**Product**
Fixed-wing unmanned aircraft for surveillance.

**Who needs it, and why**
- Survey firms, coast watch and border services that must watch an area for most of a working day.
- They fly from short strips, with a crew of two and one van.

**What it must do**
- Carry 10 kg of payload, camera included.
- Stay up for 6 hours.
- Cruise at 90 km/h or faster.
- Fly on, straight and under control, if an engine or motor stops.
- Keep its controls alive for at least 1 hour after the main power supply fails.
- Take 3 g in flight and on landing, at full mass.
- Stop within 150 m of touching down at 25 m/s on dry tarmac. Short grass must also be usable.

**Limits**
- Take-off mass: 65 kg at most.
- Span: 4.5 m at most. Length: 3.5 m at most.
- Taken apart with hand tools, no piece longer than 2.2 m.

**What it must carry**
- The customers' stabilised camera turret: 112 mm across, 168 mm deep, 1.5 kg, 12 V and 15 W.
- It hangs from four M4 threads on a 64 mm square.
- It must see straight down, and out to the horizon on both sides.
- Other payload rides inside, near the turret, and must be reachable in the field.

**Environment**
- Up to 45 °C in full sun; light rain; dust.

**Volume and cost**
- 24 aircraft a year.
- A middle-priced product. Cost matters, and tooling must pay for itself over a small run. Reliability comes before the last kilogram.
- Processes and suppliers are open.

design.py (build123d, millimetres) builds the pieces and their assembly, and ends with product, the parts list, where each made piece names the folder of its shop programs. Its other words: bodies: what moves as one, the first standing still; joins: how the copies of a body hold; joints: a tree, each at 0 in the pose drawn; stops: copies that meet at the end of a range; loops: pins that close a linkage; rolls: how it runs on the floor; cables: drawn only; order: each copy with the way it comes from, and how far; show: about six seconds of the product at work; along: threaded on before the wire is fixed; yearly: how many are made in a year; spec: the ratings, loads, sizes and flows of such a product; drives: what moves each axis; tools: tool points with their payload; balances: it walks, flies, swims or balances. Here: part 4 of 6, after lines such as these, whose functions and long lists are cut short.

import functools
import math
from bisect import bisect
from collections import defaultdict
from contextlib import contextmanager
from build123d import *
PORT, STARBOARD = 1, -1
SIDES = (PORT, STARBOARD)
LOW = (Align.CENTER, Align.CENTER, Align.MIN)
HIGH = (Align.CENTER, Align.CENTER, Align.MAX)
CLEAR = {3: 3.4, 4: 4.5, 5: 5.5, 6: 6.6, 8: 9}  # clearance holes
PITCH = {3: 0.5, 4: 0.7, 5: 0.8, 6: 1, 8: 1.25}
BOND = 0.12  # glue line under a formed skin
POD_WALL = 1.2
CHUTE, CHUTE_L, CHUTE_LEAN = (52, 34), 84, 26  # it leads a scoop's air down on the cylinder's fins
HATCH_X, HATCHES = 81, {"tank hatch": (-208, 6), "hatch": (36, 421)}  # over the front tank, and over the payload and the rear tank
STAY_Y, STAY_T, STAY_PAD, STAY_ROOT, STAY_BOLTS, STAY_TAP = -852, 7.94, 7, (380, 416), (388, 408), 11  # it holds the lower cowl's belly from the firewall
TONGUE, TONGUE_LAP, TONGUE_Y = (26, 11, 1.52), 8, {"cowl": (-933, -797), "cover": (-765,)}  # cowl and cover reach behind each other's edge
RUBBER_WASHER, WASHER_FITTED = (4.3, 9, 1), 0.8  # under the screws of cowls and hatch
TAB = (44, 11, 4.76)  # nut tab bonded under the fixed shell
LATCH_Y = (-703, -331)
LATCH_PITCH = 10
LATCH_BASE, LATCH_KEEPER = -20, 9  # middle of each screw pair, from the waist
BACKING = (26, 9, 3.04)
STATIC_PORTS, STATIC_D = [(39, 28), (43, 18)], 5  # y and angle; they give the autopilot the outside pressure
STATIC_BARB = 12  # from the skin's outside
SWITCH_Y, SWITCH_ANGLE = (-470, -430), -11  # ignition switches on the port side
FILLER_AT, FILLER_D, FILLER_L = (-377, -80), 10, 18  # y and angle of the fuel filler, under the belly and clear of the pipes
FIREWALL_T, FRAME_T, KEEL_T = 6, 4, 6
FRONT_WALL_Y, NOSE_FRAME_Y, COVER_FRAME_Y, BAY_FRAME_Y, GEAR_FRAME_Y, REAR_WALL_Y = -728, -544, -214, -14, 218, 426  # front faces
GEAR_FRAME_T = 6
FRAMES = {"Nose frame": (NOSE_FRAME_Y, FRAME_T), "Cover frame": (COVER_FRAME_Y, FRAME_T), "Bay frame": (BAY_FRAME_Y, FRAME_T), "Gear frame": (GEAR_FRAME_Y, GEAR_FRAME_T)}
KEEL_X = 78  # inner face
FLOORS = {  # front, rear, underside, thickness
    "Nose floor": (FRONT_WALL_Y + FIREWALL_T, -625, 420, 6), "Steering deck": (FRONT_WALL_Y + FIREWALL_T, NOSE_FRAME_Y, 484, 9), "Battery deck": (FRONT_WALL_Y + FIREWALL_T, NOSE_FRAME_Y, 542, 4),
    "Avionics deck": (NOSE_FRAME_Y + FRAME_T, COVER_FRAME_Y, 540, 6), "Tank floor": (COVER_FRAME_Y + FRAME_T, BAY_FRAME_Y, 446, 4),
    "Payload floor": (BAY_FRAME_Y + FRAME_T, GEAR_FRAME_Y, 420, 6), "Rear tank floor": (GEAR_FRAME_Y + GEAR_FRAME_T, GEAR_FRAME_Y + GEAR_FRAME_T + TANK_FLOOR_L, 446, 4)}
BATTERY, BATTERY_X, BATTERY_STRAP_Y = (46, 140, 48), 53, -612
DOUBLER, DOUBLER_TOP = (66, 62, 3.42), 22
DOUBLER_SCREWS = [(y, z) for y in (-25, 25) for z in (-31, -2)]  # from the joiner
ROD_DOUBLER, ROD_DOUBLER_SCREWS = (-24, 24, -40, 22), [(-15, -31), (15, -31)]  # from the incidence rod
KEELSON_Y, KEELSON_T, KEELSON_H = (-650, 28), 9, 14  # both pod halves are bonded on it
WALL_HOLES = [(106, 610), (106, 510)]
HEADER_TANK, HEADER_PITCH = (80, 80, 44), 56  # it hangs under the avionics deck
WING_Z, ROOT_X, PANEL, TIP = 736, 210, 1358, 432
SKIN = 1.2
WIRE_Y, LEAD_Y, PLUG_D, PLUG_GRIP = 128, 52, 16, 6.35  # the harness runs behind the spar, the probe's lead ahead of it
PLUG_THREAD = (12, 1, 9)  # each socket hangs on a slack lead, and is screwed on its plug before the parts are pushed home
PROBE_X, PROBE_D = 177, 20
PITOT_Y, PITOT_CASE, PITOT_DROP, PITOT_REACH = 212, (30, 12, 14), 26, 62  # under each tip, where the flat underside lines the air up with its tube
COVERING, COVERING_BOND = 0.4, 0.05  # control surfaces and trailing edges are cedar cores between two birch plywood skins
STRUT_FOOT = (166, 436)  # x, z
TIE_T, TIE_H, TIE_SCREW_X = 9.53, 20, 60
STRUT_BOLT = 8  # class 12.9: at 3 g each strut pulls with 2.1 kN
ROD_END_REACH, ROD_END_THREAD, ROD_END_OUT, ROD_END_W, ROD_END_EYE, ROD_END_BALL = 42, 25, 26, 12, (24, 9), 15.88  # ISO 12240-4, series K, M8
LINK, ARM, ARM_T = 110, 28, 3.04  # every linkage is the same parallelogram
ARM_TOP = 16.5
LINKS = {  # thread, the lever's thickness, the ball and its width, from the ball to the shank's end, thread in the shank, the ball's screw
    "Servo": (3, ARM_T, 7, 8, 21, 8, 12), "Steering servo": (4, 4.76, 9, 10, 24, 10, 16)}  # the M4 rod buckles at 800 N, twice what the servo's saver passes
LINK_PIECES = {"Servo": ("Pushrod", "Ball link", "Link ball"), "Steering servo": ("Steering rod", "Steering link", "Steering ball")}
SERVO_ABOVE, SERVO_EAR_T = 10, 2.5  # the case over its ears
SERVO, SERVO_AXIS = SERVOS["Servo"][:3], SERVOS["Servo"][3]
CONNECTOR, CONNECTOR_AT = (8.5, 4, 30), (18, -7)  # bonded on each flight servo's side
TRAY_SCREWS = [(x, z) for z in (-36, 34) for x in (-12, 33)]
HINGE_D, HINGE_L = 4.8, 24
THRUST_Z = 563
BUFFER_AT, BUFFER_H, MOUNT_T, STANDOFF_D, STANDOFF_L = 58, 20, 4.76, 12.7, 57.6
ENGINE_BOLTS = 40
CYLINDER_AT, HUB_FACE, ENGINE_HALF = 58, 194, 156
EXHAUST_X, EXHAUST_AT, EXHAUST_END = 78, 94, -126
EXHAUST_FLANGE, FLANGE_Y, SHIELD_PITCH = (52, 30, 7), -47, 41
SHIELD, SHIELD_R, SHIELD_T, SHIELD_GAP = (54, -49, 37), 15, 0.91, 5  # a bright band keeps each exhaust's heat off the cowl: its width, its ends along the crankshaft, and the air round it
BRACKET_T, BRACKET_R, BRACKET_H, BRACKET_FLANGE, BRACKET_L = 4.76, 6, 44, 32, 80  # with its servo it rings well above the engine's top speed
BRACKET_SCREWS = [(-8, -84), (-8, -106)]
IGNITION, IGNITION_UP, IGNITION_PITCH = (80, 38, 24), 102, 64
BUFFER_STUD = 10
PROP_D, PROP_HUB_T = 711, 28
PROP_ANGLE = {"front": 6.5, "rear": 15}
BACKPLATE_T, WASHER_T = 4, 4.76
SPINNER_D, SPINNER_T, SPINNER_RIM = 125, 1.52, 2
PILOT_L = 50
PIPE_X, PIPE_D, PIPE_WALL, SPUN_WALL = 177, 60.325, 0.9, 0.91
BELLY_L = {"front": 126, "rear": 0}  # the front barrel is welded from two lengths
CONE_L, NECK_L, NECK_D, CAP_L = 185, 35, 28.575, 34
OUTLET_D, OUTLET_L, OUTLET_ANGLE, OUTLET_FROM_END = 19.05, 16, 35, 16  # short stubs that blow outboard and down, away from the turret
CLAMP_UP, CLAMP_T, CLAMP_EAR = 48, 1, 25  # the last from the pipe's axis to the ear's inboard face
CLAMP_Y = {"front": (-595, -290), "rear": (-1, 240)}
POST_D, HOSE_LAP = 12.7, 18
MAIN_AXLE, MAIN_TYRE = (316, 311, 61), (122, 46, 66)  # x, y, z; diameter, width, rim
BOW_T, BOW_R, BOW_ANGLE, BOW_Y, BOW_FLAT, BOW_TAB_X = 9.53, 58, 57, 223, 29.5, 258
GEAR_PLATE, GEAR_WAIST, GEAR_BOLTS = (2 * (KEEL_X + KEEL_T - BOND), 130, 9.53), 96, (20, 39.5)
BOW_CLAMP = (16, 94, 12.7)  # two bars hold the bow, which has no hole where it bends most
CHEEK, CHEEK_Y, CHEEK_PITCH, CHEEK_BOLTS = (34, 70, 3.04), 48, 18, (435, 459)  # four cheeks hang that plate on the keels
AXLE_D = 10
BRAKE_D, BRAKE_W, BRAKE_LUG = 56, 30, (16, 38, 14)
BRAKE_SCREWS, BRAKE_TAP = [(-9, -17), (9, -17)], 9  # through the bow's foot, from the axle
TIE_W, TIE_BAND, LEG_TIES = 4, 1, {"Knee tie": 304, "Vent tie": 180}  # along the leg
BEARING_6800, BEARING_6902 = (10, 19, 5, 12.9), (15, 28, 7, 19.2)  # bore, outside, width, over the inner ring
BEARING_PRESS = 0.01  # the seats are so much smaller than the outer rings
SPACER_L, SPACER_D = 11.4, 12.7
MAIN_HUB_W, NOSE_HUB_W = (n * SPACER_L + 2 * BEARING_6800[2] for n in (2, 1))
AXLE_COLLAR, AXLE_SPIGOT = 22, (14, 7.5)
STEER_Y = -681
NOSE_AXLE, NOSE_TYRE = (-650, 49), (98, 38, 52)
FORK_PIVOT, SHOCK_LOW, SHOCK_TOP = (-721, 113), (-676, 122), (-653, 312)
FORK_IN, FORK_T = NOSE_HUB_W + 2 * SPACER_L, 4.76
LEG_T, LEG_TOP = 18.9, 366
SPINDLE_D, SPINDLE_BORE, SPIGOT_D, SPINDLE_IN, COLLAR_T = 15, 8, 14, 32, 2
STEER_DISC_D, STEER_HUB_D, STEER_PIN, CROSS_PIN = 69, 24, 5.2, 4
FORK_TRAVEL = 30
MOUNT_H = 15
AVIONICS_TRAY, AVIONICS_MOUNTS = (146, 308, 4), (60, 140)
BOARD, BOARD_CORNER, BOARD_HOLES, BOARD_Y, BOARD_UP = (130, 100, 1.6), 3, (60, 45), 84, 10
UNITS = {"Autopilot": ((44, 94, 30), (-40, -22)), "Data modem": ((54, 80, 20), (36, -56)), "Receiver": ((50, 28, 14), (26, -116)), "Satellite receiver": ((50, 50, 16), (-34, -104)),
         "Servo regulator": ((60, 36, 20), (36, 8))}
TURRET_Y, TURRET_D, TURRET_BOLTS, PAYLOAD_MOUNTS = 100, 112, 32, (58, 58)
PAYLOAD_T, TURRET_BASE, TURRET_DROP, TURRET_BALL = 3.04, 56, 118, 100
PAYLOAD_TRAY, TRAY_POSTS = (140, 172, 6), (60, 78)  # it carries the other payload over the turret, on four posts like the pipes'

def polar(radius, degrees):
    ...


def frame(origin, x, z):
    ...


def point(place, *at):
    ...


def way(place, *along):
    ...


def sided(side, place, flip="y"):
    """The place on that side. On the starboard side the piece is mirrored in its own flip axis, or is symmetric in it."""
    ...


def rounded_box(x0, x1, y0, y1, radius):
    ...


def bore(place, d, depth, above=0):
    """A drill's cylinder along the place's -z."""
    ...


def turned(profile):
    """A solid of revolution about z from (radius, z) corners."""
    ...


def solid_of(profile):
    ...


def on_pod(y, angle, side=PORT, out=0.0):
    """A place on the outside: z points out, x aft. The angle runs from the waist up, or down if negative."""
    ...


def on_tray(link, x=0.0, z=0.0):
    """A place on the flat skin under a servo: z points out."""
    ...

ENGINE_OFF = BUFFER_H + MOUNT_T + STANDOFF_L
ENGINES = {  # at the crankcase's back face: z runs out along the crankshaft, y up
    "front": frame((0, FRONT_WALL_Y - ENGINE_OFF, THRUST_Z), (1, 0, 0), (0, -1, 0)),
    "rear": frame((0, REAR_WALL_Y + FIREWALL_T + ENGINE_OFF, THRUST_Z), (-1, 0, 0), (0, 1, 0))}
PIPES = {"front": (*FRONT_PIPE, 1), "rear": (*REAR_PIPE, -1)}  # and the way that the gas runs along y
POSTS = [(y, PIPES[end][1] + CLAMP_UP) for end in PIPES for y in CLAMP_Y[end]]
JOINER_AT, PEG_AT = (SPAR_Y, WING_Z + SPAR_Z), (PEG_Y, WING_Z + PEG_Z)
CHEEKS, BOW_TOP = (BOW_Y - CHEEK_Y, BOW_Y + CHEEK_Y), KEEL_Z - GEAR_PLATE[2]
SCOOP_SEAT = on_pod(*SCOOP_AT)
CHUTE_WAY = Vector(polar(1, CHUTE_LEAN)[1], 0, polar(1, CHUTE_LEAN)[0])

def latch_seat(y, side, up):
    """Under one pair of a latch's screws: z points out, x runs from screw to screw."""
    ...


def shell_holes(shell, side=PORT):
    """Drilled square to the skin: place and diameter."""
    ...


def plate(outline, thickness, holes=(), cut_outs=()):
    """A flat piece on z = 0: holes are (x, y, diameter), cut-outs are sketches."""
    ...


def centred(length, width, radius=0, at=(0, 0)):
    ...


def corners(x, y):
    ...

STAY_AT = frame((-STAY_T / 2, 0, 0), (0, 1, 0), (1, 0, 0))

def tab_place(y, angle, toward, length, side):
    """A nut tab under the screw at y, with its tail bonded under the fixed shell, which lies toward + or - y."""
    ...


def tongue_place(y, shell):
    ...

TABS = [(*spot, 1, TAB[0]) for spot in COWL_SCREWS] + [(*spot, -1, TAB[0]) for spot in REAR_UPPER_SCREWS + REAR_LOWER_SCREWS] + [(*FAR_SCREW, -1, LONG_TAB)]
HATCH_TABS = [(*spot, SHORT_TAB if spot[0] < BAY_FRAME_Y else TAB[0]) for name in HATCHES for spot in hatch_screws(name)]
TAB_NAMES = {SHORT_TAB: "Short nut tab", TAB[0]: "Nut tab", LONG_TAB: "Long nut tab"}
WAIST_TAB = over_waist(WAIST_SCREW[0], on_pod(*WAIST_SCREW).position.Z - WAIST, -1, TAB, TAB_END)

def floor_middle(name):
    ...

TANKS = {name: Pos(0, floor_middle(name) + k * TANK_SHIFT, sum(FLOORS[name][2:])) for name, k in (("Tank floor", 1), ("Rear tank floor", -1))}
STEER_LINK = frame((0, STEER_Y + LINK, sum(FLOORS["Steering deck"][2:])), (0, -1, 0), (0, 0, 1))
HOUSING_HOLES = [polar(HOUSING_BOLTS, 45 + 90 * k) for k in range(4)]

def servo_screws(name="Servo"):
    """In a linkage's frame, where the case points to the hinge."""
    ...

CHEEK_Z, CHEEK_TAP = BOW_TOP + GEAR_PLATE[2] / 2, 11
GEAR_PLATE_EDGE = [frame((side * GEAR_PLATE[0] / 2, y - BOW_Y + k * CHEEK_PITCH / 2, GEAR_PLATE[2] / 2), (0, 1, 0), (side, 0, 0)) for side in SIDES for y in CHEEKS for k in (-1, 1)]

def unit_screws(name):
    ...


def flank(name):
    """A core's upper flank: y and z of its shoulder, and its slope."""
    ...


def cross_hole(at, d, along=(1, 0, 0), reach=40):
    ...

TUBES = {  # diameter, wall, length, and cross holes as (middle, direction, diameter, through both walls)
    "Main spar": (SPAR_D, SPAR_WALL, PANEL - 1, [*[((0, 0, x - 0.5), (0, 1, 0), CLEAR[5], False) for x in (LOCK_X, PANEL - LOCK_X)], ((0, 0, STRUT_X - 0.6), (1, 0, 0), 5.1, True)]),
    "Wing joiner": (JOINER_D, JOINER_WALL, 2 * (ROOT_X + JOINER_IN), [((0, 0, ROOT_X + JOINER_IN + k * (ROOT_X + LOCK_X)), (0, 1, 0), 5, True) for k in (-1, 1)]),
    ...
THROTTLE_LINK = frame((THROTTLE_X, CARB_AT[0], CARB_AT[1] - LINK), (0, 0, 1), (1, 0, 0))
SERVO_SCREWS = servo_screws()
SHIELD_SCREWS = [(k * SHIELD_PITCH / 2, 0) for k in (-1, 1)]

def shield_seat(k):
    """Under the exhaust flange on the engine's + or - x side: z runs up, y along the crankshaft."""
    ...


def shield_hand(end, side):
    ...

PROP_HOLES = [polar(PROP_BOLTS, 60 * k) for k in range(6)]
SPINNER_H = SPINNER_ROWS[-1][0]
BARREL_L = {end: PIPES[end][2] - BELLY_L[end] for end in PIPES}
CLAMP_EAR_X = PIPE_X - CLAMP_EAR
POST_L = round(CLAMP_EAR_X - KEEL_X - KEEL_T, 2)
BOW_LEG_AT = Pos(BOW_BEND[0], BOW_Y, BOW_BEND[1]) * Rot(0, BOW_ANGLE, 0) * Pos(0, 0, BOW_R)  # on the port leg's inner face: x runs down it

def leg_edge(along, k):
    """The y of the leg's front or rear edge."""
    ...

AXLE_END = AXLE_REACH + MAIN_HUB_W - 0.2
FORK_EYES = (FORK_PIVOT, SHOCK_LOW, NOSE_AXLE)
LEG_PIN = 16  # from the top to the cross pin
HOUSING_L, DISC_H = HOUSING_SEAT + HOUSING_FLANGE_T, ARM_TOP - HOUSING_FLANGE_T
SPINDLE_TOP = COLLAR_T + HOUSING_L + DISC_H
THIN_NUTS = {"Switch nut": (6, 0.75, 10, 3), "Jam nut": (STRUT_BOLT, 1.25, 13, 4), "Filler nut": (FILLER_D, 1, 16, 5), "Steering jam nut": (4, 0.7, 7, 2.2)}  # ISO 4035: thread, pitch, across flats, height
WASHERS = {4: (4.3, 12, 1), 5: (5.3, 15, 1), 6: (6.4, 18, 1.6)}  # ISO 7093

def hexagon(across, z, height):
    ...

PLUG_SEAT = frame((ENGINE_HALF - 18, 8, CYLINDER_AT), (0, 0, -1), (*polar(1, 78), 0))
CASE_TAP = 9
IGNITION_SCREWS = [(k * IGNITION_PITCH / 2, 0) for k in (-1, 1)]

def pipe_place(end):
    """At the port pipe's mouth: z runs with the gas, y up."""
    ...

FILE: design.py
def make_servo_connector():
    """Plug and socket, latched together"""
    with BuildPart() as connector:
        Box(*CONNECTOR)
        with Locations((0, CONNECTOR[1] / 2, 0)):
            Box(3, 1.6, 12)
    return connector.part


def make_link_body(kind):
    """About the ball; the pushrod screws into its shank along +x."""
    d, _, ball, wide, reach, thread, _ = LINKS[kind]
    with BuildPart() as body:
        Cylinder(ball / 2 + d / 2, wide / 2)
        add(cross_hole(((reach + wide / 2) / 2, 0, 0), 0.8 * ball, reach=(reach - wide / 2) / 2))
        Sphere(ball / 2 + 0.03, mode=Mode.SUBTRACT)
        add(cross_hole((reach, 0, 0), d, reach=thread + 2), mode=Mode.SUBTRACT)
    return body.part


def make_link_ball(kind):
    d, _, size, wide = LINKS[kind][:4]
    with BuildPart() as ball:
        Sphere(size / 2)
        Cylinder(0.8 * d, wide)
        Hole(d / 2 + 0.03)
    return ball.part


def make_rod_end_body():
    """About the ball, whose bolt runs along y; the stud points to -z."""
    (eye, wide), d, pitch = ROD_END_EYE, STRUT_BOLT, PITCH[STRUT_BOLT]
    neck = -(ROD_END_BALL + eye) / 4
    with BuildPart() as body:
        Cylinder(eye / 2, wide, rotation=(90, 0, 0))
        fillet(body.edges().filter_by(GeomType.CIRCLE), 0.15 * wide)
        add(solid_of([(d / 2 - 0.7 * pitch, -ROD_END_REACH), (d / 2, pitch - ROD_END_REACH), (d / 2, ROD_END_THREAD - ROD_END_REACH), (0.56 * d, -eye / 2 - pitch), (0.58 * d, neck)]))
        with Locations((0, wide / 2, 0), (0, -wide / 2, 0)):  # the race lies a little below the eye's faces
            Cylinder(0.35 * ROD_END_BALL + 0.15 * eye, 0.1 * wide, rotation=(90, 0, 0), mode=Mode.SUBTRACT)
        Sphere(ROD_END_BALL / 2 + 0.03, mode=Mode.SUBTRACT)
    return body.part


def make_rod_end_ball():
    with BuildPart() as ball:
        Sphere(ROD_END_BALL / 2)
        Box(ROD_END_BALL, ROD_END_W, ROD_END_BALL, mode=Mode.INTERSECT)
        Cylinder(STRUT_BOLT / 2, ROD_END_W, rotation=(90, 0, 0), mode=Mode.SUBTRACT)
    return ball.part


def make_hinge_point(fixed):
    """About the hinge's pin, which runs along x; the fixed half points to -y."""
    with BuildPart() as half:
        if fixed:
            Sphere(HINGE_D / 2, rotation=(90, 0, 0))
            add(cross_hole((0, -HINGE_L / 2 - 0.5, 0), HINGE_D - 0.02, (0, 1, 0), HINGE_L / 2 - 0.5))
            Box(1.6, HINGE_D - 0.2, 2 * HINGE_D, mode=Mode.SUBTRACT)
            with Locations((0, HINGE_D / 2, 0)):
                Box(1.6, HINGE_D, 2 * HINGE_D, mode=Mode.SUBTRACT)
            add(cross_hole((0, 0, 0), 1.2, reach=1.5))
        else:
            add([cross_hole((0, 0, 0), HINGE_D - 0.6, reach=0.75), cross_hole((0, HINGE_L / 2 + 1.3, 0), HINGE_D, (0, 1, 0), HINGE_L / 2 - 1.3)])
            with Locations((0, 2, 0)):
                Box(1.5, 3, 3)
            add(cross_hole((0, 0, 0), 1.28), mode=Mode.SUBTRACT)
    return half.part


# ---- Wheels and the shock absorber
def make_tyre(size):
    d, wide, rim = size
    with BuildPart() as tyre:
        with BuildSketch(Plane.XZ):
            add(rounded_box(rim / 2 - 8, d / 2, -wide / 2, wide / 2, 0.36 * wide))
            Rectangle(rim, 2 * wide, mode=Mode.SUBTRACT)
        revolve(axis=Axis.Z)
    return tyre.part


def hub_windows(size):
    """Their circle's radius, and their own."""
    return (BEARING_6800[1] + size[2]) / 4, (size[2] - BEARING_6800[1]) / 4 - 4.5


HUB_WINDOWS, HUB_WEB = 5, 8


def make_hub(size, hub):
    (_, wide, rim), (_, seat, deep, _) = size, BEARING_6800
    tight = (seat - BEARING_PRESS) / 2
    half = [(8, hub / 2 - deep), (tight, hub / 2 - deep), (tight, hub / 2), (seat / 2 + 3, hub / 2), (seat / 2 + 4, HUB_WEB / 2), (rim / 2 - 4, HUB_WEB / 2), (rim / 2 - 2, wide / 2 - 3), (rim / 2, wide / 2 - 3)]
    with BuildPart() as piece:
        add(turned(half + [(r, -z) for r, z in half[::-1]]))
        with PolarLocations(hub_windows(size)[0], HUB_WINDOWS):
            Hole(hub_windows(size)[1])
    return piece.part


BRAKE_SHOES = (48, 24)  # their diameter, and their end from the bow


def make_brake_body():
    """Coil and shoes, on the axle's collar: z runs out from the bow's foot, y up. The lead enters the lug."""
    (shoes, end), (wide, top, deep) = BRAKE_SHOES, BRAKE_LUG
    with BuildPart() as body:
        add(solid_of([(BRAKE_D / 2 - 1, 0), (BRAKE_D / 2, 1), (BRAKE_D / 2, deep), (shoes / 2, deep), (shoes / 2, end)]))
        add(plate(rounded_box(-wide / 2, wide / 2, 0, top, 3), deep))
        Hole((AXLE_COLLAR + 0.1) / 2)
        add([bore(Pos(*at) * Rot(180, 0, 0), 4, BRAKE_TAP) for at in BRAKE_SCREWS], mode=Mode.SUBTRACT)
    return body.part


def make_brake_drum():
    """Its five rubber-bushed pegs stand in the hub's windows."""
    (shoes, end), (circle, window), web = BRAKE_SHOES, hub_windows(MAIN_TYRE), MAIN_AXLE[0] - BOW_TAB_X - BOW_T
    mouth = BRAKE_LUG[2] + 0.5
    with BuildPart() as drum:
        add(turned([(shoes / 2 + 0.1, mouth), (BRAKE_D / 2, mouth), (BRAKE_D / 2, BRAKE_W), (AXLE_COLLAR / 2 + 1, BRAKE_W), (AXLE_COLLAR / 2 + 1, end + 0.1), (shoes / 2 + 0.1, end + 0.1)]))
        with PolarLocations(circle, HUB_WINDOWS):
            add(solid_of([(4, BRAKE_W), (4, web - HUB_WEB / 2), (window + 0.01, web - HUB_WEB / 2), (window + 0.01, web + HUB_WEB / 2 - 1), (window - 1, web + HUB_WEB / 2)]))
    return drum.part


def make_leg_tie(name):
    """Round the leg, and round the lines behind it: z runs down the leg. Its head is left off"""
    along = LEG_TIES[name]
    front, rear = leg_edge(along, -1), leg_edge(along + TIE_W, 1) + 4.6
    return plate(rounded_box(front - TIE_BAND, rear + TIE_BAND, -BOW_T / 2 - TIE_BAND, BOW_T / 2 + TIE_BAND, TIE_BAND), TIE_W, cut_outs=[rounded_box(front, rear, -BOW_T / 2, BOW_T / 2, 0)])


def swung(about, at, degrees):
    y, z = at[0] - about[0], at[1] - about[1]
    c, s = polar(1, degrees)
    return about[0] + y * c - z * s, about[1] + y * s + z * c


SHOCK_L = math.dist(SHOCK_TOP, SHOCK_LOW)
SHOCK_STROKE = SHOCK_L - math.dist(SHOCK_TOP, swung(FORK_PIVOT, SHOCK_LOW, FORK_TRAVEL))
SHOCK_GLAND, SHOCK_PISTON = 70, 6


def make_shock_head():
    """Clevis, dust sleeve, rod and piston; z runs down from the upper eye."""
    with BuildPart() as head:
        with BuildSketch(Plane.YZ):
            SlotCenterPoint((0, 8), (0, 0), 15)
        extrude(amount=LEG_T / 2 + 3.2, both=True)
        Box(LEG_T + 0.4, 20, 38, mode=Mode.SUBTRACT)
        add(cross_hole((0, 0, 0), 6.1), mode=Mode.SUBTRACT)
        add(turned([(0, 20), (6, 20), (9.5, 30), (9.5, 108), (8.2, 108), (8.2, 46), (3, 46), (3, SHOCK_GLAND + 4), (6, SHOCK_GLAND + 4), (6, SHOCK_GLAND + 4 + SHOCK_PISTON), (0, SHOCK_GLAND + 4 + SHOCK_PISTON)]))
    return head.part


def make_shock_cylinder():
    with BuildPart() as cylinder:
        add(solid_of([(8, SHOCK_GLAND), (8, SHOCK_L - 22), (5, SHOCK_L - 14), (5, SHOCK_L)]))
        add(cross_hole((0, 0, SHOCK_L), 17, reach=LEG_T / 2 + 1))
        add(cross_hole((0, 0, SHOCK_L), AXLE_D + 0.04), mode=Mode.SUBTRACT)
        add([bore(Pos(0, 0, SHOCK_GLAND + 4), 6.1, 5), bore(Pos(0, 0, SHOCK_GLAND + 4), 12.1, 0, SHOCK_PISTON + SHOCK_STROKE)], mode=Mode.SUBTRACT)
    return cylinder.part


# ---- Latches, switches, plugs and sensors
LATCH_T, LATCH_HOOK = 0.8, 5.2  # the hook stands this far under the keeper's screws
LATCH_BAIL = LATCH_KEEPER - LATCH_BASE - LATCH_HOOK + 1.3


def make_latch():
    """Shut: base, lever and wire bail. x runs up the pod's side."""
    with BuildPart() as latch:
        with BuildSketch():
            add(centred(24, 13, 3))
        extrude(amount=7.5)
        with BuildSketch(Plane.XY.offset(6.5)):
            add(rounded_box(-17, 14, -6.5, 6.5, 5))
        extrude(amount=1.5)
        with BuildSketch(Plane.XY.offset(3.4)):
            add(rounded_box(2, LATCH_BAIL + 1.3, -7.9, 7.9, 2.5))
            add(rounded_box(4, LATCH_BAIL - 0.3, -6.3, 6.3, 1), mode=Mode.SUBTRACT)
        extrude(amount=1.6)
        for k in (-1, 1):
            add([bore(Pos(k * LATCH_PITCH / 2, 0, LATCH_T), 6.6, 0, 9), bore(Pos(k * LATCH_PITCH / 2, 0, LATCH_T), CLEAR[3], 1)], mode=Mode.SUBTRACT)
    return latch.part


def make_keeper():
    """x runs from screw to screw, and the hook stands toward +y."""
    with BuildPart() as keeper:
        add(plate(rounded_box(-9, 9, -4.5, LATCH_HOOK, 2), LATCH_T, [(k * LATCH_PITCH / 2, 0, CLEAR[3]) for k in (-1, 1)]))
        with Locations((0, LATCH_HOOK - LATCH_T / 2, 0)):
            Box(8, LATCH_T, 7, align=LOW)
    return keeper.part


def make_switch():
    with BuildPart() as switch:
        add(solid_of([(4, -1), (4, 0), (3, 0), (3, 8), (1.35, 8), (1.65, 16.4), (0.6, 17.7)]))
        with Locations((0, 0, -6)):
            Box(13, 8, 10)
        with Locations((-4.7, 0, -13), (4.7, 0, -13)):
            Box(0.8, 2.4, 5)
    return switch.part


def make_thin_nut(name):
    d, _, across, high = THIN_NUTS[name]
    with BuildPart() as nut:
        add(hexagon(across, 0, high))
        Hole(d / 2)
    return nut.part


def make_fuel_filler():
    """About the underside of its flange: the pump's nozzle opens it, and its barb points to -z."""
    with BuildPart() as filler:
        add(solid_of([(2.5, -FILLER_L), (2.5, -10), (FILLER_D / 2, -10), (FILLER_D / 2, 0), (8, 0), (8, 1.5), (7, 2.5)]))
        add(bore(Pos(0, 0, 2.5), 5, 4), mode=Mode.SUBTRACT)
    return filler.part


PLUG_FLANGE, PLUG_L, SOCKET_L = 1.5, 20, 24


def make_plug():
    """Its body stands in a rib or a bung from z = 0, and its threaded, keyed nose points to -z."""
    d, _, long = PLUG_THREAD
    with BuildPart() as plug:
        add(solid_of([(d / 2 - 0.6, -long), (d / 2, 0.6 - long), (d / 2, 0), (PLUG_D / 2, 0), (PLUG_D / 2, PLUG_GRIP), (11, PLUG_GRIP), (11, PLUG_GRIP + PLUG_FLANGE), (6, PLUG_GRIP + PLUG_FLANGE), (4, PLUG_L)]))
    return plug.part


def make_socket():
    """On its plug. The coupling ring is drawn in one with the body"""
    with BuildPart() as socket:
        add(solid_of([(5, -SOCKET_L), (PLUG_D / 2 - 1, -18), (PLUG_D / 2 - 1, -13), (PLUG_D / 2, -13), (PLUG_D / 2, -0.5), (PLUG_D / 2 - 0.5, 0)]))
        add(bore(Location(), PLUG_THREAD[0], PLUG_THREAD[2] + 2), mode=Mode.SUBTRACT)
    return socket.part


def make_pitot():
    """About the skin's outside: z runs down the mast, x aft. Its sensor lies in the case, and has its own static holes."""
    with BuildPart() as pitot:
        with BuildSketch():
            RectangleRounded(*PITOT_CASE[:2], 4)
        extrude(amount=-PITOT_CASE[2])
        with BuildSketch():
            Ellipse(11, 2.5)
        extrude(amount=PITOT_DROP)
        mouth = frame((-PITOT_REACH, 0, PITOT_DROP), (0, 1, 0), (1, 0, 0))
        add(mouth * solid_of([(2, 0), (3, 4), (3, PITOT_REACH + 8), (1, PITOT_REACH + 16)]))
        add([bore(mouth, 3, 0, 12), cross_hole(point(mouth, 0, 0, 30), 1, (0, 1, 0))], mode=Mode.SUBTRACT)
    return pitot.part


def make_static_port():
    """About the skin's outside; its flange is bonded inside."""
    seat = -POD_WALL - 1.5 * BOND
    with BuildPart() as port:
        add(solid_of([(1.5, -STATIC_BARB), (1.5, seat - 1), (10, seat - 1), (10, seat), (STATIC_D / 2 - 0.05, seat), (STATIC_D / 2 - 0.05, 0)]))
        Hole(1.5 / 2)
    return port.part


def make_probe():
    """It reads the pressure at the wing's nose. That falls against the pitot's as the stall comes near, and so gives the least safe speed."""
    with BuildPart() as probe:
        add(solid_of([(PROBE_D / 2, -11), (PROBE_D / 2, 0), (12, 0), (12, 3), (11, 4)]))
        with Locations((0, 0, -11)):  # the sensor's case
            Box(PROBE_D, 12, 24, align=HIGH)
        add(turned([(0, -9), (3, -9), (8.5, 4), (0, 4)]), mode=Mode.SUBTRACT)
    return probe.part


AERIAL_BASE, AERIAL_L, AERIAL_LEAN = 34, 200, 48


def make_aerial():
    """A hinged rubber whip, laid aft."""
    with BuildPart() as aerial:
        add(solid_of([(3.9, -12), (3.9, 0), (7, 0), (7, AERIAL_BASE)]))
        with Locations((0, 0, AERIAL_BASE)):
            Sphere(8)
        add(Pos(0, 0, AERIAL_BASE) * Rot(-AERIAL_LEAN, 0, 0) * solid_of([(6.5, 0), (6.5, 0.55 * AERIAL_L), (4, 0.62 * AERIAL_L), (3.5, AERIAL_L - 2), (2, AERIAL_L)]))
    return aerial.part


# ---- Camera turret, about the middle of its top face
TURRET_CHEEK = 34


def make_turret_base():
    with BuildPart() as base:
        Cylinder(TURRET_D / 2, TURRET_BASE, align=HIGH)
        add([bore(Pos(*at), 4, CASE_TAP) for at in corners(TURRET_BOLTS, TURRET_BOLTS)], mode=Mode.SUBTRACT)
        add(Pos(0, 0, -TURRET_BASE) * solid_of([(20.05, 0), (20.05, 20), (25, 20), (25, 26.1)]), mode=Mode.SUBTRACT)
    return base.part


def make_turret_yoke():
    with BuildPart() as yoke:
        with Locations((0, 0, -TURRET_DROP)):
            Sphere(TURRET_D / 2, arc_size2=0, align=(Align.CENTER, Align.CENTER, Align.MAX))
            Cylinder(TURRET_D / 2, TURRET_DROP - TURRET_BASE - 0.5, align=LOW)
        with Locations((0, 0, TURRET_BALL / 2 + 3 - TURRET_DROP)):
            Box(2 * TURRET_CHEEK + 0.2, 200, 200, align=HIGH, mode=Mode.SUBTRACT)
        add(Pos(0, 0, -TURRET_BASE) * solid_of([(20, -1), (20, 20.05), (24.9, 20.05), (24.9, 26.05)]))
        add(cross_hole((0, 0, -TURRET_DROP), 20.1, reach=TURRET_CHEEK + 10), mode=Mode.SUBTRACT)
    return yoke.part


def make_turret_ball():
    with BuildPart() as ball:
        Sphere(TURRET_BALL / 2, rotation=(0, 90, 0))
        Box(2 * TURRET_CHEEK, 200, 200, mode=Mode.INTERSECT)
        add(cross_hole((0, 0, 0), 20, reach=TURRET_CHEEK + 9.9))
        add([cross_hole((x, -TURRET_BALL / 2, 0), d, (0, 1, 0), 14) for x, d in ((-13, 30), (18, 22))], mode=Mode.SUBTRACT)  # day and thermal lenses
    return ball.part


# ======================================================================== Where each copy sits, what holds it, and in which order it goes in
places, bodies = defaultdict(list), defaultdict(list, airframe=[])
joins, joints, loops, drives, order = [], [], [], [], []
benches = [order]
UP, DOWN, AFT, AHEAD = Vector(0, 0, 1), Vector(0, 0, -1), Vector(0, 1, 0), Vector(0, -1, 0)
SIDE_NAME = {PORT: "port", STARBOARD: "starboard"}
SERVO_DRIVES = {"Servo": {"rated": 1.05, "peak": 3.2, "speed": 460}, "Steering servo": {"rated": 3.2, "peak": 9.6, "speed": 315}}


def listed(vector):
    return [round(v, 4) + 0.0 for v in vector]


def out(at):
    return way(at, 0, 0, 1)


def across(side, vector):
    return Vector(side * vector.X, vector.Y, vector.Z)


def sided_plate(side, place, thickness):
    return sided(side, place * Pos(0, 0, thickness / 2), "z") * Pos(0, 0, -thickness / 2)


def put(piece, at, body=None):
    places[piece].append(at)
    copy = f"{piece}-{len(places[piece])}"
    if body:
        bodies[body].append(copy)
    return copy


def copies_of(piece):
    return [f"{piece}-{n}" for n in range(1, len(places[piece]) + 1)]


def step(copies, come=None, travel=0, **words):
    """Copies go in from that way; several (way, travel) pairs are straight moves from their place outward."""
    moves = {"path": [listed(Vector(v).normalized() * t) for v, t in come]} if isinstance(come, list) else {"from": listed(Vector(come).normalized()), "travel": travel} if travel else {}
    benches[-1].append({"put": [copies] if isinstance(copies, str) else list(copies), **moves, **words})


def join(copy, others, how="glue"):
    joins.extend([copy, other, how] for other in ([others] if isinstance(others, str) else others))


def fit(piece, at, come=None, travel=0, to=(), how="glue", body=None):
    copy = put(piece, at, body)
    step(copy, come, travel)
    join(copy, to, how)
    return copy


@contextmanager
def group(name, come, travel=0):
    """What is built aside, and then goes in as one."""
    benches.append([])
    yield
    order.append({"group": name, "steps": benches.pop()})
    step("@" + name, come, travel)


def along_z(piece, seats, travel, body=None):
    """Small parts that each come down their own z; those that come the same way share a step."""
    ways = defaultdict(list)
    for at in seats:
        ways[tuple(listed(out(at)))].append(put(piece, at, body))
    for come, copies in ways.items():
        step(copies, come, travel)
    return sum(ways.values(), [])


SCREWS = {}  # threads in metal take thread-locker, and plain pins retaining compound; neither is listed as a join


def screws(d, length, seats, body=None, button=False, washer=False, locked=False):
    name = f"{'Button' if button else 'Cap'} screw M{d}x{length}" + ", thread lock" * locked
    SCREWS[name] = (d, length, button)
    if washer:
        along_z(f"Washer M{d}", seats, 10, body)
        seats = [at * Pos(0, 0, WASHERS[d][2]) for at in seats]
    return along_z(name, seats, length + 2, body)


def hinge(name, on, at, axis, travel=None, **words):
    joints.append({"name": name, "type": "hinge", "on": on, "moves": name, "at": listed(at), "axis": listed(axis), **({"range": list(travel)} if travel else {}), **words})


def bearing(size, at, come, seat, shaft_body, seat_body):
    inner, outer = put(f"Bearing {size} inner ring", at, shaft_body), put(f"Bearing {size} outer ring", at, seat_body)
    step([inner, outer], come, 10)
    join(outer, seat, "press")
    return inner


FLIP = Rot(180, 0, 0)


def servo(name, link, side, come, travel, kind="Servo"):
    pair = [put(kind, sided(side, link)), put(f"{kind} arm", sided(side, link, "x"), f"{name} servo")]
    step(pair, across(side, way(link, *come)), travel)
    return pair


def bolted_servo(name, link, host, thickness):
    """A servo in a window, with its screws in two backing plates that stay bonded to the host."""
    pair = servo(name, link, PORT, (0, 0, 1), 40)
    for x in sorted({x for x, _ in SERVO_SCREWS}):
        fit("Backing plate", link * Pos(x, 0, -thickness - BACKING[2]) * Rot(0, 0, 90), -out(link), 30, host)
    screws(3, 12, [link * Pos(*at, SERVO_EAR_T) for at in SERVO_SCREWS])
    return pair


def linkage(name, link, side, pair, travel):
    """The pushrod between a servo's arm and the lever of the body of that name, and the joints of the parallelogram."""
    arm, rod, axis = f"{name} servo", f"{name} pushrod", across(side, out(link)) * side
    kind = pair[0].split("-")[0]
    (d, _, _, wide, reach, thread, screw), (stud, end, ball) = LINKS[kind], LINK_PIECES[kind]
    eyes = [link * Pos(x, -ARM, ARM_TOP + wide / 2) * Rot(0, 0, turn) for x, turn in ((0, 0), (LINK, 180))]
    with group(rod, across(side, out(link)), 12):
        fit(stud, sided(side, eyes[0] * frame((reach - thread, 0, 0), (0, 1, 0), (-1, 0, 0))), body=rod)
        for eye, owner in zip(eyes, (arm, name)):
            if kind == "Steering servo":
                fit("Steering jam nut", eye * frame((reach, 0, 0), (0, 1, 0), (1, 0, 0)), way(eye, -1, 0, 0), thread + 6, body=rod)
            step([put(end, sided(side, eye), rod), put(ball, sided(side, eye), owner)], across(side, way(eye, -1, 0, 0)), thread + 4)
    for eye, owner in zip(eyes, (arm, name)):
        screws(d, screw, [sided(side, eye * Pos(0, 0, wide / 2))], owner)
    hinge(name, "airframe", across(side, point(link, LINK, 0, ARM_TOP)), axis, travel)
    hinge(arm, "airframe", across(side, point(link, 0, 0, ARM_TOP)), axis, travel)
    hinge(rod, arm, across(side, eyes[0].position), axis, (-travel[1], -travel[0]))
    loops.append({"between": [rod, name], "at": listed(across(side, eyes[1].position)), "axis": listed(axis)})
    drives.append({"joint": name, "by": pair, **SERVO_DRIVES[kind]})


def wheel(name, kind, at, wide, spacers, axle_body):
    """Hub, tyre and bearings round the place's z."""
    hub = put(f"{kind} hub", at, name)
    step([hub, put(f"{kind} tyre", at, name)])
    bearing(6800, at * Pos(0, 0, -wide / 2), -out(at), hub, axle_body, name)
    for k in range(spacers):
        fit("Wheel spacer", at * Pos(0, 0, BEARING_6800[2] - wide / 2 + k * SPACER_L), out(at), 40, body=axle_body)
    bearing(6800, at * Pos(0, 0, wide / 2 - BEARING_6800[2]), out(at), hub, axle_body, name)
    hinge(name, axle_body or "airframe", at.position, Vector(1, 0, 0))
    return hub


def sideways(y, z, x=0.0):
    """A place whose z runs to port, x aft and y up."""
    return frame((x, y, z), (0, 1, 0), (1, 0, 0))

def nose_gear():
    """It goes into the finished pod, and comes out the same way: the head from above, the leg from below."""
    steer, fork, port = "nose steering", "nose fork", Vector(1, 0, 0)
    foot = Pos(0, STEER_Y, LEG_TOP + COLLAR_T)
    top = foot * Pos(0, 0, HOUSING_L)
    with group("steering head", UP, 260):
        housing = fit("Steering housing", foot)
        rings = [bearing(6902, at, come, housing, steer, None) for at, come in ((foot, DOWN), (top * Pos(0, 0, -BEARING_6902[2]), UP))]
        fit("Steering spindle", Pos(0, STEER_Y, LEG_TOP), DOWN, SPINDLE_TOP + 5, rings, "press", steer)
        disc_ = fit("Steering disc", top, UP, 25, body=steer)
        fit("Steering pin", top * sideways(0, STEER_PIN, -12), port, 40, disc_, "press", steer)
    screws(4, 14, [top * Pos(*at) for at in HOUSING_HOLES])
    with group("nose leg", DOWN, SPINDLE_IN + 10):
        leg = fit("Nose leg", sideways(STEER_Y, LEG_TOP, -LEG_T / 2), body=steer)
        for side in SIDES:
            fit("Flanged bush", sided(side, sideways(*FORK_PIVOT, LEG_T / 2)), port * side, 12, leg, "press", steer)
        lean = (Vector(0, *SHOCK_LOW) - Vector(0, *SHOCK_TOP)).normalized()
        shock = frame((0, *SHOCK_TOP), port, lean)
        damper = [put("Shock head", shock, "shock head"), put("Shock cylinder", shock, "shock cylinder")]
        step(damper, AFT, 40)
        screws(6, 35, [sideways(*SHOCK_TOP, LEG_T / 2 + 3.2)], "shock head")
        along_z("Lock nut M6", [sideways(*SHOCK_TOP, -LEG_T / 2 - 3.2) * FLIP], 14, "shock head")
        with group("fork cheek", port, 70):
            fit("Fork plate", sideways(*FORK_PIVOT, FORK_IN / 2), body=fork)
            step([put("Fork pin", sideways(*at, FORK_IN / 2 + FORK_T) * FLIP, fork) for at in FORK_EYES], port, 60)
            step([put("Wheel spacer", sideways(*at, FORK_IN / 2 - SPACER_L), fork) for at in FORK_EYES], -port, 55)
        with group("nose wheel", -port, 60):
            wheel("nose wheel", "Nose", sideways(*NOSE_AXLE), NOSE_HUB_W, 1, fork)
        step([put("Wheel spacer", sideways(*at, -FORK_IN / 2), fork) for at in FORK_EYES], -port, 25)
        fit("Fork plate", sideways(*FORK_PIVOT, -FORK_IN / 2 - FORK_T), -port, 15, body=fork)
        screws(5, 10, [sideways(*at, -FORK_IN / 2 - FORK_T) * FLIP for at in FORK_EYES], fork, button=True, washer=True)
    fit("Leg pin", sideways(STEER_Y, LEG_TOP - LEG_PIN, -9), port, 25, leg, "press", steer)
    pair = servo(steer, STEER_LINK, PORT, (0, 0, 1), 110, "Steering servo")
    screws(4, 16, [STEER_LINK * Pos(*at, SERVO_EAR_T) for at in servo_screws("Steering servo")])
    linkage(steer, STEER_LINK, PORT, pair, (-30, 30))
    hinge(fork, steer, Vector(0, *FORK_PIVOT), port, (0, FORK_TRAVEL), holds_by=damper)
    hinge("shock head", steer, Vector(0, *SHOCK_TOP), port, (-4.4, 0))
    joints.append({"name": "shock cylinder", "type": "slide", "on": "shock head", "moves": "shock cylinder", "at": [0, *SHOCK_TOP], "axis": listed(-lean), "range": [0, round(SHOCK_STROKE, 2)], "holds_by": damper})
    loops.append({"between": ["shock cylinder", fork], "at": [0, *SHOCK_LOW], "axis": [1, 0, 0]})
    return damper


def floor_place(name, above=False):
    return Pos(0, floor_middle(name), FLOORS[name][2] + FLOORS[name][3] * above)


def wall_place(y, thickness):
    return frame((0, y + thickness, 0), (1, 0, 0), (0, -1, 0))


def keel(side):
    copy = fit("Keel", sided_plate(side, sideways(0, 0, KEEL_X), KEEL_T))
    inner, outer = (lambda y, z, x=x: sided(side, sideways(y, z, x)) for x in (KEEL_X, KEEL_X + KEEL_T))
    for piece, (y, z), holes in (("Joiner doubler", JOINER_AT, DOUBLER_SCREWS), ("Rod doubler", PEG_AT, ROD_DOUBLER_SCREWS)):
        fit(piece, sided_plate(side, sideways(y, z, KEEL_X - DOUBLER[2]), DOUBLER[2]), (-side, 0, 0), 20, copy)
        screws(4, 10, [outer(y + u, z + v) for u, v in holes])
    along_z("Pipe post", [outer(*at) for at in POSTS], 20)
    screws(5, 16, [inner(*at) * FLIP for at in POSTS], washer=True)
    for y in CHEEKS:
        fit("Gear cheek", sided_plate(side, sideways(y, CHEEK_Z, KEEL_X + KEEL_T), CHEEK[2]), (side, 0, 0), 20, copy)
    screws(4, 16, [inner(y, z) * FLIP for y in CHEEKS for z in CHEEK_BOLTS], button=True, washer=True)
    along_z("Lock nut M4", [outer(y, z) * Pos(0, 0, CHEEK[2]) for y in CHEEKS for z in CHEEK_BOLTS], 10)
    fit("Battery deck", sided_plate(side, floor_place("Battery deck"), FLOORS["Battery deck"][3]), (-side, 0, 0), 20, copy)
    return copy


def rubber_mounts(name, spots, middle):
    along_z("Rubber mount", [floor_place(name, True) * Pos(x, y + middle) for x, y in spots], 10)
    screws(4, 10, [floor_place(name) * Pos(x, y + middle) * FLIP for x, y in spots])


def floor_fittings(name, floor):
    under = floor_place(name) * FLIP
    if name == "Steering deck":
        for nut in along_z("Tee nut M4", [under * Pos(x, y + floor_middle(name) - STEER_Y) for x, y in HOUSING_HOLES], 12):
            join(nut, floor)
        for x in sorted({x for x, _ in servo_screws("Steering servo")}):
            fit("Steering nut strip", STEER_LINK * Pos(x, 0, -FLOORS[name][3] - TAB[2]) * Rot(0, 0, 90), DOWN, 10, floor)
    elif name == "Avionics deck":
        rubber_mounts(name, corners(*AVIONICS_MOUNTS), 0)
        along_z("Header tank", [under], 20)
        screws(4, 14, [floor_place(name, True) * Pos(side * HEADER_PITCH / 2, 0) for side in SIDES])
    elif name == "Payload floor":
        rubber_mounts(name, corners(*PAYLOAD_MOUNTS), TURRET_Y - floor_middle(name))
        spots = [(x, y + TURRET_Y - floor_middle(name)) for x, y in corners(*TRAY_POSTS)]
        along_z("Pipe post", [floor_place(name, True) * Pos(*spot) for spot in spots], 20)  # these carry the payload's tray
        screws(5, 16, [floor_place(name) * Pos(*spot) * FLIP for spot in spots], washer=True)


TRAY_AT = floor_place("Avionics deck", True) * Pos(0, 0, MOUNT_H)
BOARD_AT = TRAY_AT * Pos(0, BOARD_Y, AVIONICS_TRAY[2] + BOARD_UP)
TURRET_AT = Pos(0, TURRET_Y, sum(FLOORS["Payload floor"][2:]) + MOUNT_H)
PAYLOAD_TRAY_AT = Pos(0, TURRET_Y, sum(FLOORS["Payload floor"][2:]) + POST_L)


def firewall_fittings(face, wall):
    """Tee nuts behind the wall let the buffers and the ignition module be changed from the engine's side."""
    buffers, module = [face * Pos(*at) for at in corners(BUFFER_AT, BUFFER_AT)], [face * Pos(x, IGNITION_UP + y) for x, y in IGNITION_SCREWS]
    for d, seats in ((6, buffers), (4, module)):
        for nut in along_z(f"Tee nut M{d}", [at * Pos(0, 0, -FIREWALL_T) * FLIP for at in seats], 12):
            join(nut, wall)
    for grommet in along_z("Grommet", [face * Pos(side * x, z - THRUST_Z) for side in SIDES for x, z in WALL_HOLES], 14):
        join(grommet, wall, "snap")
    along_z("Engine buffer", buffers, BUFFER_STUD + 4)
    along_z("Ignition module", [face * Pos(0, IGNITION_UP)], 10)
    screws(4, 30, [at * Pos(0, 0, IGNITION[2]) for at in module])


def pod_frame():
    """The plywood box, and what is screwed to it before the skins go on."""
    glued = {}
    with group("port keel", None):
        keels = [keel(PORT)]
    for name in FLOORS:
        if name in ("Steering deck", "Avionics deck", "Payload floor"):
            with group(name.lower(), (-1, 0, 0), 200):
                glued[name] = fit(name, floor_place(name))
                floor_fittings(name, glued[name])
        elif name != "Battery deck":
            glued[name] = fit(name.replace("Rear t", "T"), floor_place(name), (-1, 0, 0), 200)
    with group("starboard keel", (-1, 0, 0), 100):
        keels.append(keel(STARBOARD))
    for floor in glued.values():
        join(floor, keels)
    walls = [fit(name, wall_place(y, t), DOWN, 800, keels) for name, (y, t) in FRAMES.items()]
    join(walls[0], copies_of("Battery deck"))
    keelson = fit("Keelson", sideways(0, 0, -KEELSON_T / 2), DOWN, 30, walls[:-1])
    fit("Strut tie", frame((0, GEAR_FRAME_Y, STRUT_FOOT[1]), (1, 0, 0), (0, -1, 0)), (1, 0, 0), 360, walls[-1])
    screws(5, 16, [frame((side * TIE_SCREW_X, GEAR_FRAME_Y + GEAR_FRAME_T, STRUT_FOOT[1]), (1, 0, 0), AFT) for side in SIDES], washer=True)
    gear_plate = Pos(0, BOW_Y, BOW_TOP)
    fit("Gear plate", gear_plate, DOWN, 60, [*keels, walls[-1], *copies_of("Gear cheek")])
    screws(4, 12, [gear_plate * edge * Pos(0, 0, BOND + CHEEK[2]) for edge in GEAR_PLATE_EDGE])
    for end, y in (("front", FRONT_WALL_Y), ("rear", REAR_WALL_Y)):
        face = ENGINES[end] * Pos(0, 0, -ENGINE_OFF)
        with group(f"{end} firewall", out(face), 40):
            walls.append(fit(f"{end.title()} firewall", wall_place(y, FIREWALL_T), to=keels))
            firewall_fittings(face, walls[-1])
            if end == "front":
                fit("Cowl stay", STAY_AT, AHEAD, 20)
                screws(4, 16, [frame((0, y + FIREWALL_T, z), (1, 0, 0), AFT) for z in STAY_BOLTS], washer=True)
    return glued, [*walls, keelson], keels


def strapped(piece, strap, at, strap_at, floor, travel):
    copy, strap = fit(piece, at, UP, travel), put(strap, strap_at)
    step(strap, in_place="tied")
    join(strap, copy, "tie")
    join(strap, floor)  # the strap runs round the floor and is tacked under it


PACKS = {"Servo battery": PORT, "Avionics battery": STARBOARD}


def pod_contents(floors):
    """All of it goes in, and comes out, through the openings of the finished pod."""
    for name, at in TANKS.items():
        strapped("Fuel tank", "Tank strap", at, floor_place(name, True), floors[name], 350)
    for (name, side), shelf in zip(PACKS.items(), copies_of("Battery deck")):
        at = floor_place("Battery deck", True) * Pos(side * BATTERY_X, 0)
        strapped(name, "Battery strap", at, Pos(0, BATTERY_STRAP_Y - at.position.Y) * at, shelf, 200)
    with group("avionics tray", UP, 230):
        fit("Avionics tray", TRAY_AT)
        for name, (_, at) in UNITS.items():
            fit(name, TRAY_AT * Pos(*at, AVIONICS_TRAY[2]), UP, 10)
            screws(4, 12, [TRAY_AT * Pos(*at) * FLIP for at in unit_screws(name)])
        along_z("Board standoff", [BOARD_AT * Pos(*at, -BOARD_UP) for at in corners(*BOARD_HOLES)], 10)
        screws(3, 8, [TRAY_AT * Pos(x, y + BOARD_Y) * FLIP for x, y in corners(*BOARD_HOLES)])
        fit("Power board", BOARD_AT, UP, 30)
        screws(3, 6, [BOARD_AT * Pos(*at, BOARD[2]) for at in corners(*BOARD_HOLES)])
    screws(4, 8, [TRAY_AT * Pos(*at, AVIONICS_TRAY[2]) for at in corners(*AVIONICS_MOUNTS)], button=True)
    with group("payload", [(UP, 170), (AFT, 26), (UP, 360)]):
        turret = [put("Turret base", TURRET_AT), put("Turret yoke", TURRET_AT, "turret pan"), put("Turret ball", TURRET_AT * Pos(0, 0, -TURRET_DROP), "turret tilt")]
        step(turret)
        fit("Payload plate", TURRET_AT, UP, 10)
        screws(4, 10, [TURRET_AT * Pos(*at, PAYLOAD_T) for at in corners(TURRET_BOLTS, TURRET_BOLTS)])
    screws(4, 8, [TURRET_AT * Pos(*at, PAYLOAD_T) for at in corners(*PAYLOAD_MOUNTS)], button=True)
    through_hatch = [(UP, 150), (AFT, 28), (UP, 300)]  # the tray's front screws stand under the skin ahead of the hatch
    fit("Payload tray", PAYLOAD_TRAY_AT, through_hatch)
    for piece, up in (("Washer M5", 0), ("Cap screw M5x16", WASHERS[5][2])):
        step([put(piece, PAYLOAD_TRAY_AT * Pos(*at, PAYLOAD_TRAY[2] + up)) for at in corners(*TRAY_POSTS)], through_hatch)
    hinge("turret pan", "airframe", TURRET_AT.position, UP)
    hinge("turret tilt", "turret pan", point(TURRET_AT, 0, 0, -TURRET_DROP), Vector(1, 0, 0), (-20, 90))
    drives.extend([{"joint": "turret pan", "by": turret[:2], "rated": 0.4, "peak": 0.8, "speed": 120}, {"joint": "turret tilt", "by": turret[1:], "rated": 0.3, "peak": 0.6, "speed": 120}])
    for piece, at in (("Wing joiner", JOINER_AT), ("Incidence rod", PEG_AT)):  # both slide out when the wings are off
        fit(piece, sideways(*at, -TUBES[piece][2] / 2), (1, 0, 0), ROOT_X + TUBES[piece][2] / 2 + 20)


def backing_plates(side, up, shell):
    for y in LATCH_Y:
        seat = latch_seat(y, side, up)
        fit("Backing plate", seat * Pos(0, 0, -POD_WALL - 1.5 * BOND - BACKING[2]), -out(seat), 10, shell)  # flat, under a curved skin


FILLER_SEAT = on_pod(*FILLER_AT, out=0.01)


def pod_skin(walls, keels):
    halves = []
    for side, own_keel in zip(SIDES, keels):
        with group(f"{SIDE_NAME[side]} pod half", (side, 0, 0), 250):
            half = fit(f"{SIDE_NAME[side].title()} pod half", Location(), to=[*walls, own_keel, *halves])
            halves.append(half)
            for tab in TABS:
                at = tab_place(*tab, side)
                fit(TAB_NAMES[tab[3]], at, -out(at), 10, half)
            backing_plates(side, LATCH_BASE, half)
            for at in [on_pod(*spot, side) for spot in STATIC_PORTS]:
                fit("Static port", at, -out(at), 10, half)
            for y in SWITCH_Y if side == PORT else ():
                at = on_pod(y, SWITCH_ANGLE)
                fit("Ignition switch", at * Pos(0, 0, -POD_WALL - 0.03), -out(at), 20)
                along_z("Switch nut", [at * Pos(0, 0, 0.01)], 16)
            if side == PORT:
                along_z("Fuel filler", [FILLER_SEAT], FILLER_L + 4)
                along_z("Filler nut", [FILLER_SEAT * Pos(0, 0, -POD_WALL - 0.12) * FLIP], FILLER_L + 4)
    for side, half in zip(SIDES, halves):
        for tab in HATCH_TABS:
            at = tab_place(*tab, side)
            behind_frame = 0 < tab[0] - BAY_FRAME_Y < TAB[0]
            fit(TAB_NAMES[tab[3]], at, [((-side, 0, -1), 60), (AFT, 80)] if behind_frame else [(way(at, -1, 0, 0), TAB[0])], to=half)


def main_gear():
    with group("main gear", DOWN, 80):
        bow = fit("Main bow", Pos(0, BOW_Y, 0))
        for side in SIDES:
            at = lambda x: sided(side, sideways(*MAIN_AXLE[1:], x))
            along_z("Main axle", [at(BOW_TAB_X + BOW_T)], 15)
            screws(6, 20, [at(BOW_TAB_X) * FLIP], washer=True)
            name, foot = f"{SIDE_NAME[side]} wheel", sideways(*MAIN_AXLE[1:], BOW_TAB_X + BOW_T)
            brake = [put("Brake body", sided(side, foot, "x")), put("Brake drum", sided(side, foot), name)]
            step(brake, (side, 0, 0), AXLE_END + 5)
            screws(4, 16, [sided(side, foot * Pos(*spot, -BOW_T) * FLIP) for spot in BRAKE_SCREWS])
            with group(name, (side, 0, 0), 50):
                join(brake[1], wheel(name, "Main", at(MAIN_AXLE[0]), MAIN_HUB_W, 2, None), "press")
            screws(5, 10, [at(MAIN_AXLE[0] + MAIN_HUB_W / 2)], button=True, washer=True)
    under = Pos(0, BOW_Y, BOW_TOP - BOW_T - BOW_CLAMP[2])
    step([put("Bow clamp", under * Pos(side * GEAR_BOLTS[0], 0)) for side in SIDES], DOWN, 30)
    screws(6, 35, [under * Pos(*at) * FLIP for at in corners(*GEAR_BOLTS)])
    for name, sides in (("Knee tie", SIDES), ("Vent tie", (PORT,))):
        for side in sides:
            tie = put(name, sided(side, BOW_LEG_AT * sideways(0, BOW_T / 2, LEG_TIES[name])))
            step(tie, in_place="tied")
            join(tie, bow, "tie")


def engine(end):
    at, throttle = ENGINES[end], f"{end} throttle"
    link, back = at * THROTTLE_LINK, at * Pos(0, 0, -STANDOFF_L - MOUNT_T)
    with group(f"{end} engine", out(at), 60):
        unit = [put("Engine", at), put("Crankshaft hub", at * Pos(0, 0, HUB_FACE), f"{end} propeller"), put("Throttle lever", link * Pos(LINK, 0, 0), throttle)]
        step(unit)
        for side in SIDES:
            seat = at * sided(side, PLUG_SEAT)
            fit("Plug cap", seat, out(seat), 40, unit[0], "press")
        step([put("Engine standoff", at * Pos(*spot, -STANDOFF_L)) for spot in corners(ENGINE_BOLTS, ENGINE_BOLTS)], -out(at), 10)
        with group(f"{end} engine plate", -out(at), 90):
            fit("Engine plate", back)
            bracket = fit("Throttle bracket", link, out(at), 10)
            screws(4, 10, [back * Pos(*spot, MOUNT_T + BRACKET_T) for spot in BRACKET_SCREWS])
            pair = bolted_servo(throttle, link, bracket, BRACKET_T)
        screws(6, 75, [back * Pos(*spot) * FLIP for spot in corners(ENGINE_BOLTS, ENGINE_BOLTS)])
        linkage(throttle, link, PORT, pair, (-37.5, 37.5))
    screws(6, 10, [back * Pos(*spot, MOUNT_T) for spot in corners(BUFFER_AT, BUFFER_AT)], locked=True)
    for side in SIDES:
        seat = at * shield_seat(-shield_hand(end, side))
        fit(f"{SIDE_NAME[side].title()} {end} shield", seat, DOWN, FLANGE_Y - EXHAUST_END + 10)
        screws(4, 6, [seat * Pos(*spot, -SHIELD_T) * FLIP for spot in SHIELD_SCREWS], button=True)
    hinge(f"{end} propeller", "airframe", point(at, 0, 0, HUB_FACE), -out(at))  # both engines run the same way about their own shafts
    drives.append({"joint": f"{end} propeller", "by": unit[:2], "rated": 7, "peak": 10, "speed": 42000})
    return unit[0]


def shell_fittings(shell, skin):
    """What is bonded to a cowl or to the cover."""
    for side in SIDES:
        inside = [("Cowl tongue", tongue_place(y, shell)) for y in TONGUE_Y.get(shell, ())] + [("Nut tab", WAIST_TAB)] * (shell == "rear lower")
        for piece, at in inside:
            fit(piece, sided(side, at), across(side, -out(at)), 10, skin)
        if shell == "rear upper":
            fit(f"{SIDE_NAME[side].title()} air scoop", sided(side, SCOOP_SEAT), across(side, CHUTE_WAY), CHUTE_L + 30, skin)


def cover(piece, shell, come):
    if shell in HATCHES:
        fit(piece, Location(), come, 200)
    else:
        with group(piece.lower(), come, 200):
            shell_fittings(shell, fit(piece, Location()))
    seats = [at for at, _ in shell_holes(shell)]
    along_z("Rubber washer", seats, 10)
    screws(4, 8, [at * Pos(0, 0, WASHER_FITTED) for at in seats], button=True)


def exhaust(end, side, cylinder):
    mouth, length, name = pipe_place(end), BARREL_L[end], f"{SIDE_NAME[side]} {end}"
    stub = ENGINES[end] * frame((EXHAUST_X * (1 if end == "front" else -1), EXHAUST_END, EXHAUST_AT), (1, 0, 0), (0, 1, 0))
    with group(f"{name} pipe", [(DOWN, 70), (Vector(side, 0, 0), 150)]):  # TIG welded
        turn = mouth * Pos(0, 0, CONE_L + BELLY_L[end]) * Rot(0, 0, -90 - OUTLET_ANGLE * PIPES[end][3])
        barrel = fit(f"{end.title()} pipe barrel", sided(side, turn))
        belly = fit("Pipe belly", sided(side, mouth * Pos(0, 0, CONE_L)), -out(mouth), 20, barrel, "weld") if BELLY_L[end] else barrel
        cone = fit("Pipe cone", sided(side, mouth), -out(mouth), 20, belly, "weld")
        fit("Pipe cap", sided(side, mouth * Pos(0, 0, CONE_L + PIPES[end][2] + CAP_L) * FLIP), out(mouth), 20, barrel, "weld")
        outlet = sided(side, turn * frame((PIPE_D / 2 - 5, 0, length - OUTLET_FROM_END), (0, 0, 1), (1, 0, 0)))
        fit("Pipe outlet", outlet, out(outlet), 15, barrel, "weld")
        for y in sorted(CLAMP_Y[end], key=lambda y: -y * PIPES[end][3]):
            fit("Pipe clamp", sided(side, frame((PIPE_X, y, PIPES[end][1]), (-1, 0, 0), AFT), "z"), -out(mouth), abs(y - PIPES[end][0]) + 20,
                belly if abs(y - PIPES[end][0]) < CONE_L + BELLY_L[end] else barrel, "clamp")
        with group(f"{name} hose", -out(mouth), HOSE_LAP + 10):
            hose = fit(f"{name.capitalize()} hose", Location())
            for at in (stub, mouth):
                fit("Hose clip", sided(side, at * Pos(0, 0, HOSE_LAP / 2) * Rot(0, 0, 180), "x"), across(side, out(at)), 25, hose, "clamp")
    join(hose, [cylinder, cone], "press")  # pushed on; it is the worm-drive clips that squeeze it tight
    screws(5, 12, [sided(side, sideways(y, PIPES[end][1] + CLAMP_UP, CLAMP_EAR_X + 2 * CLAMP_T)) for y in CLAMP_Y[end]], button=True)


def propeller(end):
    body, hub = f"{end} propeller", ENGINES[end] * Pos(0, 0, HUB_FACE) * Rot(0, 0, PROP_ANGLE[end])
    places["Crankshaft hub"][list(ENGINES).index(end)] = hub
    for piece, z in (("Spinner backplate", 0), (f"{end.title()} propeller", BACKPLATE_T), ("Propeller washer", BACKPLATE_T + PROP_HUB_T)):
        along_z(piece, [hub * Pos(0, 0, z)], PILOT_L + 5, body)
    screws(5, 45, [hub * Pos(*at, BACKPLATE_T + PROP_HUB_T + WASHER_T) for at in PROP_HOLES], body)
    nose = hub * Pos(0, 0, BACKPLATE_T - SPINNER_RIM + SPINNER_H)
    fit("Spinner spacer", hub * Pos(0, 0, PILOT_L), out(hub), 10, body=body)
    fit("Spinner", nose * FLIP, out(hub), 70, body=body)
    screws(5, 60, [nose], body, button=True)  # it holds the spinner only, which its slots key to the blades; the six bolts drive the propeller


def skin_with_nuts(piece, at, link, *sides):
    skin = fit(piece, at)
    for side, z in [(side, z) for side in sides for z in sorted({z for _, z in TRAY_SCREWS})]:
        seat = sided(side, on_tray(link, sum(x for x, _ in TRAY_SCREWS) / 4, z) * Pos(0, 0, -SKIN - BOND - BACKING[2]))
        fit("Nut strip", seat, -out(seat), 10, skin)
    return skin


CONNECTOR_Y = (SERVO[1] + CONNECTOR[1]) / 2


def covered(piece, at, body=None):
    """A core, and the skins on both its flanks."""
    core, (y, z, slope) = fit(piece, at, body=body), flank(piece)
    for k in (1, -1):
        seat = at * Pos(0, y, k * z) * Rot(-k * slope, 0, 0) * Pos(0, 0, k * (COVERING_BOND + COVERING / 2) - COVERING / 2)
        fit(f"{piece} skin", seat, out(seat) * k, 10, core, body=body)
    return core
